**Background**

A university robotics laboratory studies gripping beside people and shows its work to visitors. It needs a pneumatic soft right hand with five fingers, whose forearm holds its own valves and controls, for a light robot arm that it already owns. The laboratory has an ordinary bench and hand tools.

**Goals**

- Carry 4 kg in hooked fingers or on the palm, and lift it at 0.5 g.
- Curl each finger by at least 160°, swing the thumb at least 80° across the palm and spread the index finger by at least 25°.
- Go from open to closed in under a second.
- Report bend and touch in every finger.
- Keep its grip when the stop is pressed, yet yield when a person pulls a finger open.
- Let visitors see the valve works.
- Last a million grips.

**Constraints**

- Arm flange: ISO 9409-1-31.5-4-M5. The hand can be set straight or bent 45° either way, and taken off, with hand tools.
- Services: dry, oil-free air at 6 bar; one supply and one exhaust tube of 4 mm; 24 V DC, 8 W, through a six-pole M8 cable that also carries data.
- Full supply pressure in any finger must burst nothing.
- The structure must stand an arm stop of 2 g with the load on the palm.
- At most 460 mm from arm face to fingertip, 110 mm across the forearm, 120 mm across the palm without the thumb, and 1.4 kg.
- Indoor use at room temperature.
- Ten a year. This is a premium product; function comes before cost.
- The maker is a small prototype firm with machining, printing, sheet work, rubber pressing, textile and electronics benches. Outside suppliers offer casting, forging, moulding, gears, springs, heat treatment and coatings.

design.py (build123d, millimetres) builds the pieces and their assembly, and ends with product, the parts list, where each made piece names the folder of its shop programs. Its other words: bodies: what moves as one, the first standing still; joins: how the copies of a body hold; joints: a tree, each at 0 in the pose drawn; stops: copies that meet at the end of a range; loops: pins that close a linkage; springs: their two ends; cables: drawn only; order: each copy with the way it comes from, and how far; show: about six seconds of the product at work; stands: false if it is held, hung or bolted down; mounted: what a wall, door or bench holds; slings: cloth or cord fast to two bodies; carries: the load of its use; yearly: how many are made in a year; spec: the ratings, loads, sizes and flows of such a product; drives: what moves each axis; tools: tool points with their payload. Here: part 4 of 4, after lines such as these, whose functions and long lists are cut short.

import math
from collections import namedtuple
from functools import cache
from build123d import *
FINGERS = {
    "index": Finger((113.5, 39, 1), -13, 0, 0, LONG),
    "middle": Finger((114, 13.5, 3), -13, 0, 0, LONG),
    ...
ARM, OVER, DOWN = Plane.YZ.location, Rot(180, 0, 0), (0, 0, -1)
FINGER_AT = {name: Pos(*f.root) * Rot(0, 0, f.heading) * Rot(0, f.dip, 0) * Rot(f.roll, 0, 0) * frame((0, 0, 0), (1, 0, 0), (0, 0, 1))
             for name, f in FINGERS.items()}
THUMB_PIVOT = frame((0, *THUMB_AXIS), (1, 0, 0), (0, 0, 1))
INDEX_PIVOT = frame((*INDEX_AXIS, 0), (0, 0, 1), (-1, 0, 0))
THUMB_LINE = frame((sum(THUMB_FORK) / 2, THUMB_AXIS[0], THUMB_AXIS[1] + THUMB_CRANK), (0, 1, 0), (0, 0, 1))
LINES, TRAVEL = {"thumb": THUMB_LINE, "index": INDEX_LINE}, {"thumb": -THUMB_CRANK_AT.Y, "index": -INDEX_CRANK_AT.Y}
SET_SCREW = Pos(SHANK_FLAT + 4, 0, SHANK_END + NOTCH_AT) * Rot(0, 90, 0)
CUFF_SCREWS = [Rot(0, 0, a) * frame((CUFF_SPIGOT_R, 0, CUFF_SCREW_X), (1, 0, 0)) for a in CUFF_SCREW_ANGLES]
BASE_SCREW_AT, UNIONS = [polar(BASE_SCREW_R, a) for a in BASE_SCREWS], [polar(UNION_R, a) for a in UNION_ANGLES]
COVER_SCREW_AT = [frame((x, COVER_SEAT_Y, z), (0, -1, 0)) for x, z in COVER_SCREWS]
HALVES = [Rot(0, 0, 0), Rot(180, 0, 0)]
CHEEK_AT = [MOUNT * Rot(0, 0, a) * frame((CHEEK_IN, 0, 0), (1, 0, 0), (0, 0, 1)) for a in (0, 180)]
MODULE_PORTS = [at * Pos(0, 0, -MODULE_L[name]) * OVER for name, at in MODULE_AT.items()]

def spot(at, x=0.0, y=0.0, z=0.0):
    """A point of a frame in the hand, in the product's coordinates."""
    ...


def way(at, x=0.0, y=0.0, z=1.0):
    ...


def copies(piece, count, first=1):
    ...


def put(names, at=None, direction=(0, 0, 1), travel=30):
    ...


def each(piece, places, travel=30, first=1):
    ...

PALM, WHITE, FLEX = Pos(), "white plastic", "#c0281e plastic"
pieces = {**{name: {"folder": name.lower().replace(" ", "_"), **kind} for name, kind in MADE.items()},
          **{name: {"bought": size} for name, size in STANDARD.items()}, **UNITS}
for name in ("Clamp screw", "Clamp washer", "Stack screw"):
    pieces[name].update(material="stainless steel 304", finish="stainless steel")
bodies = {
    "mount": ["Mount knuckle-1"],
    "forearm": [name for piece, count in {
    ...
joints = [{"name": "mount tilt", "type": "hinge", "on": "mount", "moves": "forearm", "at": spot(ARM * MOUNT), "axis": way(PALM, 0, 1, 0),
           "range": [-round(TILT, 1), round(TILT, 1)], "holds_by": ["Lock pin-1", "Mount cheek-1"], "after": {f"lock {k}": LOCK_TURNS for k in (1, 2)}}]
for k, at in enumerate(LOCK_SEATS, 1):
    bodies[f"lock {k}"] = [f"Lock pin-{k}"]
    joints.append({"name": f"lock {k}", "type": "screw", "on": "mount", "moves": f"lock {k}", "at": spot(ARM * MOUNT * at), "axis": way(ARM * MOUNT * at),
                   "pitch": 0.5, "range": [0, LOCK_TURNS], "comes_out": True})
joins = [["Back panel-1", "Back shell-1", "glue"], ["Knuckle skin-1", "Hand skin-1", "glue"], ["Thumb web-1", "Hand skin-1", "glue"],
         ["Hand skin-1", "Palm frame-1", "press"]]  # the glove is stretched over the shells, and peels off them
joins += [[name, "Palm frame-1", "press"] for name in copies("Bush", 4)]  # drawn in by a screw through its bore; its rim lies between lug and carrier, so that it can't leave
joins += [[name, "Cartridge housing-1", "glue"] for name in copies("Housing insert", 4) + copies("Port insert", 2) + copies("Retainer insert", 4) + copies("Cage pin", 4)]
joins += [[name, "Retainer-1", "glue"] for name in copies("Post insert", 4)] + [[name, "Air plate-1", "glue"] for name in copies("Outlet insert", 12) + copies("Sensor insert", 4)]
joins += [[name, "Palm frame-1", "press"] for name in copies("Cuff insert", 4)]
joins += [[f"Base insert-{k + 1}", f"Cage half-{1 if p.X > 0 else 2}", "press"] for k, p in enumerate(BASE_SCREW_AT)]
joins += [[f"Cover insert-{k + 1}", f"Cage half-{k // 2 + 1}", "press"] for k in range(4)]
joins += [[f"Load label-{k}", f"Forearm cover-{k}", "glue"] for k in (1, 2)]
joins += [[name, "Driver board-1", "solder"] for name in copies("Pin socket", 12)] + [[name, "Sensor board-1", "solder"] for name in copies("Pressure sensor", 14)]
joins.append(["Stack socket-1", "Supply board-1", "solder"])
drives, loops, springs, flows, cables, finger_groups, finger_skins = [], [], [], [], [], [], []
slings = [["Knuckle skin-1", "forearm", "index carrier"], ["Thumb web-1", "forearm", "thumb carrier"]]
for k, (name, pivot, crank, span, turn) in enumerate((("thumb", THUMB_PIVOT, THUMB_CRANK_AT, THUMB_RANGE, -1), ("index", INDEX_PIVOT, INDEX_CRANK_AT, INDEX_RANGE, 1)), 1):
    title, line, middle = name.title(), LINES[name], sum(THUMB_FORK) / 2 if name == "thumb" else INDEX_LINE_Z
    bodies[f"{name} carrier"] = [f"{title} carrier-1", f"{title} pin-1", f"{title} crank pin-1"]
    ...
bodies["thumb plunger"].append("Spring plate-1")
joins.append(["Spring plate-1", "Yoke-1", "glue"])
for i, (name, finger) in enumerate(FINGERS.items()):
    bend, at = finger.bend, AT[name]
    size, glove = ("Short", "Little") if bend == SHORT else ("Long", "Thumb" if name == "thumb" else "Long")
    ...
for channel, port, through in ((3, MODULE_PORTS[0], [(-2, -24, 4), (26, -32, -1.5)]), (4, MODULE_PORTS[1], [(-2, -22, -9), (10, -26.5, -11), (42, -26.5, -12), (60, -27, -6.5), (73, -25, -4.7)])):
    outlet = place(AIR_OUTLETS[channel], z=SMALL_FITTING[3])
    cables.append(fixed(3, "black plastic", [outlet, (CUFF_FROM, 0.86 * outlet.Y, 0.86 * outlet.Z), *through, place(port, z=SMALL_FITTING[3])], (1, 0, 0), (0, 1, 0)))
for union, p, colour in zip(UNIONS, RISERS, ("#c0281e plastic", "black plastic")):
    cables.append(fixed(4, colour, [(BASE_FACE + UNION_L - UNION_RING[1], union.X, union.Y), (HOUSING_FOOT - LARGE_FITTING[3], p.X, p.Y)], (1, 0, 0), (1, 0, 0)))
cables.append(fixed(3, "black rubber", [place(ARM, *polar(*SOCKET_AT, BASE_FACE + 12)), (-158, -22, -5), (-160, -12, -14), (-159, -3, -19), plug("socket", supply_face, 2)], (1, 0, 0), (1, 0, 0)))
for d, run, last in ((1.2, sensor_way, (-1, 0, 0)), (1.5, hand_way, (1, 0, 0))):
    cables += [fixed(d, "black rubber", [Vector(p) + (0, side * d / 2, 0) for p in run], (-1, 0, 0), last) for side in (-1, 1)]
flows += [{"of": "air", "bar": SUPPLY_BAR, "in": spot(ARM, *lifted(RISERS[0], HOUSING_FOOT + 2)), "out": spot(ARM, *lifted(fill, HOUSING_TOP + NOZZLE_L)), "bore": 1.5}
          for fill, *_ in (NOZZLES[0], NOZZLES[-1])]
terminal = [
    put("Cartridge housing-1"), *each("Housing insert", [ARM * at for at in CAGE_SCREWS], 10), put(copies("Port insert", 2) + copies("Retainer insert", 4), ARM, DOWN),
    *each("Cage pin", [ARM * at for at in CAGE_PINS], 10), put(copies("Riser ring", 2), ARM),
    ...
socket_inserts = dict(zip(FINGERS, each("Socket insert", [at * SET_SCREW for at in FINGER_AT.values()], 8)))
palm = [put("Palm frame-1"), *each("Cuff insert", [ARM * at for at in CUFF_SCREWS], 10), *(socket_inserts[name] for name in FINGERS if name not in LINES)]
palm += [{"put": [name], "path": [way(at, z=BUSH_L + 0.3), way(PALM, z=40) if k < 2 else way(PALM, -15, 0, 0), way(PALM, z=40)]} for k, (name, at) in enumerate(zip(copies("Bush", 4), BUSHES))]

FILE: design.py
palm += [
    {"group": "thumb carrier", "steps": [put("Thumb carrier-1"), socket_inserts["thumb"], put("Thumb crank pin-1", THUMB_PIVOT)]}, put("@thumb carrier", PALM, DOWN, 50), put("Thumb pin-1", THUMB_PIVOT, DOWN, 60),
]
for k, name in enumerate(LINES, 1):
    palm += [{"group": f"{name} drive", "steps": [put([f"{name.title()} module-1", f"{name.title()} plunger-1"]), put(f"Yoke-{k}", LINES[name]), *[put("Spring plate-1", THUMB_LINE)] * (name == "thumb"),
                                                  put(f"Push-in fitting-{12 + k}", MODULE_PORTS[k - 1])]},
             put(f"@{name} drive", PALM, travel=40), put(copies("Module screw", 2, 2 * k - 1), PALM, DOWN), put(f"{name.title()} spring-1", PALM)]
palm += [{"group": "index carrier", "steps": [put("Index carrier-1"), socket_inserts["index"]]}, {"put": ["@index carrier"], "path": [way(PALM, -3.5, 10, 0), way(PALM, z=40)]}, put("Index pin-1", INDEX_PIVOT), put("Index crank pin-1", INDEX_PIVOT)]
for i, name in enumerate(FINGERS):
    palm += [finger_groups[i], put(f"@{name} finger", FINGER_AT[name], travel=25), put(f"Set screw-{i + 1}", FINGER_AT[name] * SET_SCREW, travel=8)]
palm += [put("Main board-1", PALM), put(copies("Board screw", 3), PALM), put("Back shell-1", PALM), put(copies("Shell screw", 3), PALM), put("Back panel-1", PALM),
         # the hand cable is plugged in before the back shell goes on; the glove is stretched on last, over the slack fingers
         {"group": "glove", "steps": [put("Hand skin-1"), put("Knuckle skin-1", PALM, (1, 0, 0), 50), put("Thumb web-1", PALM, DOWN)]}, put("@glove", PALM, (1, 0, 0), 220), *finger_skins]


BASE_FEET = [[n + 1 for n, p in enumerate(BASE_SCREW_AT) if (p.X > 0) == (k == 0)] for k in (0, 1)]


def cage_group(k):
    half, feet = HALVES[k], [f"Base insert-{n}" for n in BASE_FEET[k]]
    return [{"group": f"cage {k + 1}", "steps": [put(f"Cage half-{k + 1}"), put(copies("Cover insert", 2, 2 * k + 1), half, (0, -1, 0)), put(feet, ARM, DOWN)]},
            put(f"@cage {k + 1}", half, (0, 1, 0), 60), put(copies("Cage screw", 2, 2 * k + 1), half, (0, 1, 0))]


# The cheeks' screws are drawn up while sleeve and lock pins hold the bores in line, with a feeler gauge in the knuckle's play.
# At a tool change the knuckle stays on the arm: its four screws are driven straight while the hand is off it.
cheek_places = [ARM * at for at in CHEEK_AT]
mount = [put("Mount knuckle-1"), *each("Mount cheek", cheek_places), put("Pivot sleeve-1", PALM, (0, 1, 0), 70), *each("Lock pin", cheek_places)]
base = [put("Base plate-1"), put(copies("Bulkhead connector", 2), ARM), put("Socket-1", ARM, DOWN), {"group": "tilt", "steps": mount}, put("@tilt", ARM, DOWN),
        put(copies("Cheek screw", 4), ARM), *each("Clamp washer", cheek_places), *each("Clamp screw", cheek_places)]
order = [*terminal, *cage_group(0), {"group": "hand", "steps": palm}, put("@hand", PALM, (0, -1, 0), 80),
         {"group": "base", "steps": base}, put("@base", ARM, DOWN), put([f"Base screw-{n}" for n in BASE_FEET[0]], ARM, DOWN, 50),
         *cage_group(1), put([f"Base screw-{n}" for n in BASE_FEET[1]], ARM, DOWN, 50), *each("Cuff screw", [ARM * at for at in CUFF_SCREWS]),
         *each("Window", HALVES), *each("Forearm cover", HALVES, 60), *each("Cover screw", [half * at for half in HALVES for at in COVER_SCREW_AT], 40),
         *each("Load label", HALVES)]


def pose(curls, **swivels):
    """curls: each finger's root and tip chamber, in degrees from straight."""
    return {**{f"{name} {end}": angle for name, pair in zip(FINGERS, curls) for end, angle in zip(("root", "tip"), pair)},
            **{f"{name} swivel": angle for name, angle in swivels.items()}}


product = {
    "name": "Pneumatic soft hand with valve forearm",
    "yearly": 10,
    "pieces": pieces,
    "bodies": bodies,
    "joins": joins,
    "joints": joints,
    "stops": [{"joint": "mount tilt", "at": end, "between": ["Mount knuckle-1", "Base plate-1"]} for end in joints[0]["range"]],
    "loops": loops,
    "springs": springs,
    "slings": slings,
    "drives": drives,
    "tools": [{"on": "Palm frame-1", "at": spot(PALM, 100, 5, -30), "payload_kg": 4}],
    "carries": [{"on": [f"Divider-{k}" for k, name in enumerate(FINGERS, 1) if name != "thumb"], "newtons": 40, "way": way(PALM)}],
    "cables": cables,
    "order": order,
    "show": [
        {"move": pose([(90, 90), (90, 90), (90, 90), (0, 0), (0, 0)], thumb=0, index=0), "seconds": 1.3},
        {"move": pose([(10, 10), (10, 10), (10, 10), (0, 0), (5, 5)], thumb=10, index=25), "seconds": 1.1},
        {"move": pose([(50, 45), (50, 45), (50, 45), (5, 25), (35, 45)], thumb=55, index=5), "seconds": 1.1},
        {"move": pose([(35, 30), (42, 35), (50, 40), (0, 25), (55, 55)], thumb=80, index=15), "seconds": 0.9},
        {"move": pose([(55, 48), (48, 40), (35, 30), (10, 15), (15, 25)], thumb=35, index=0), "seconds": 0.9},
        {"move": pose([(0, 0)] * len(FINGERS), thumb=0, index=0), "seconds": 0.9},
    ],
    "stands": False,
    "mounted": ["Mount knuckle-1"],
    "spec": {"grams": 1265, "volts": 24, "watts": 8, "flows": flows, "mates": [["Mount knuckle-1", "PCD 31.5"]]},
}
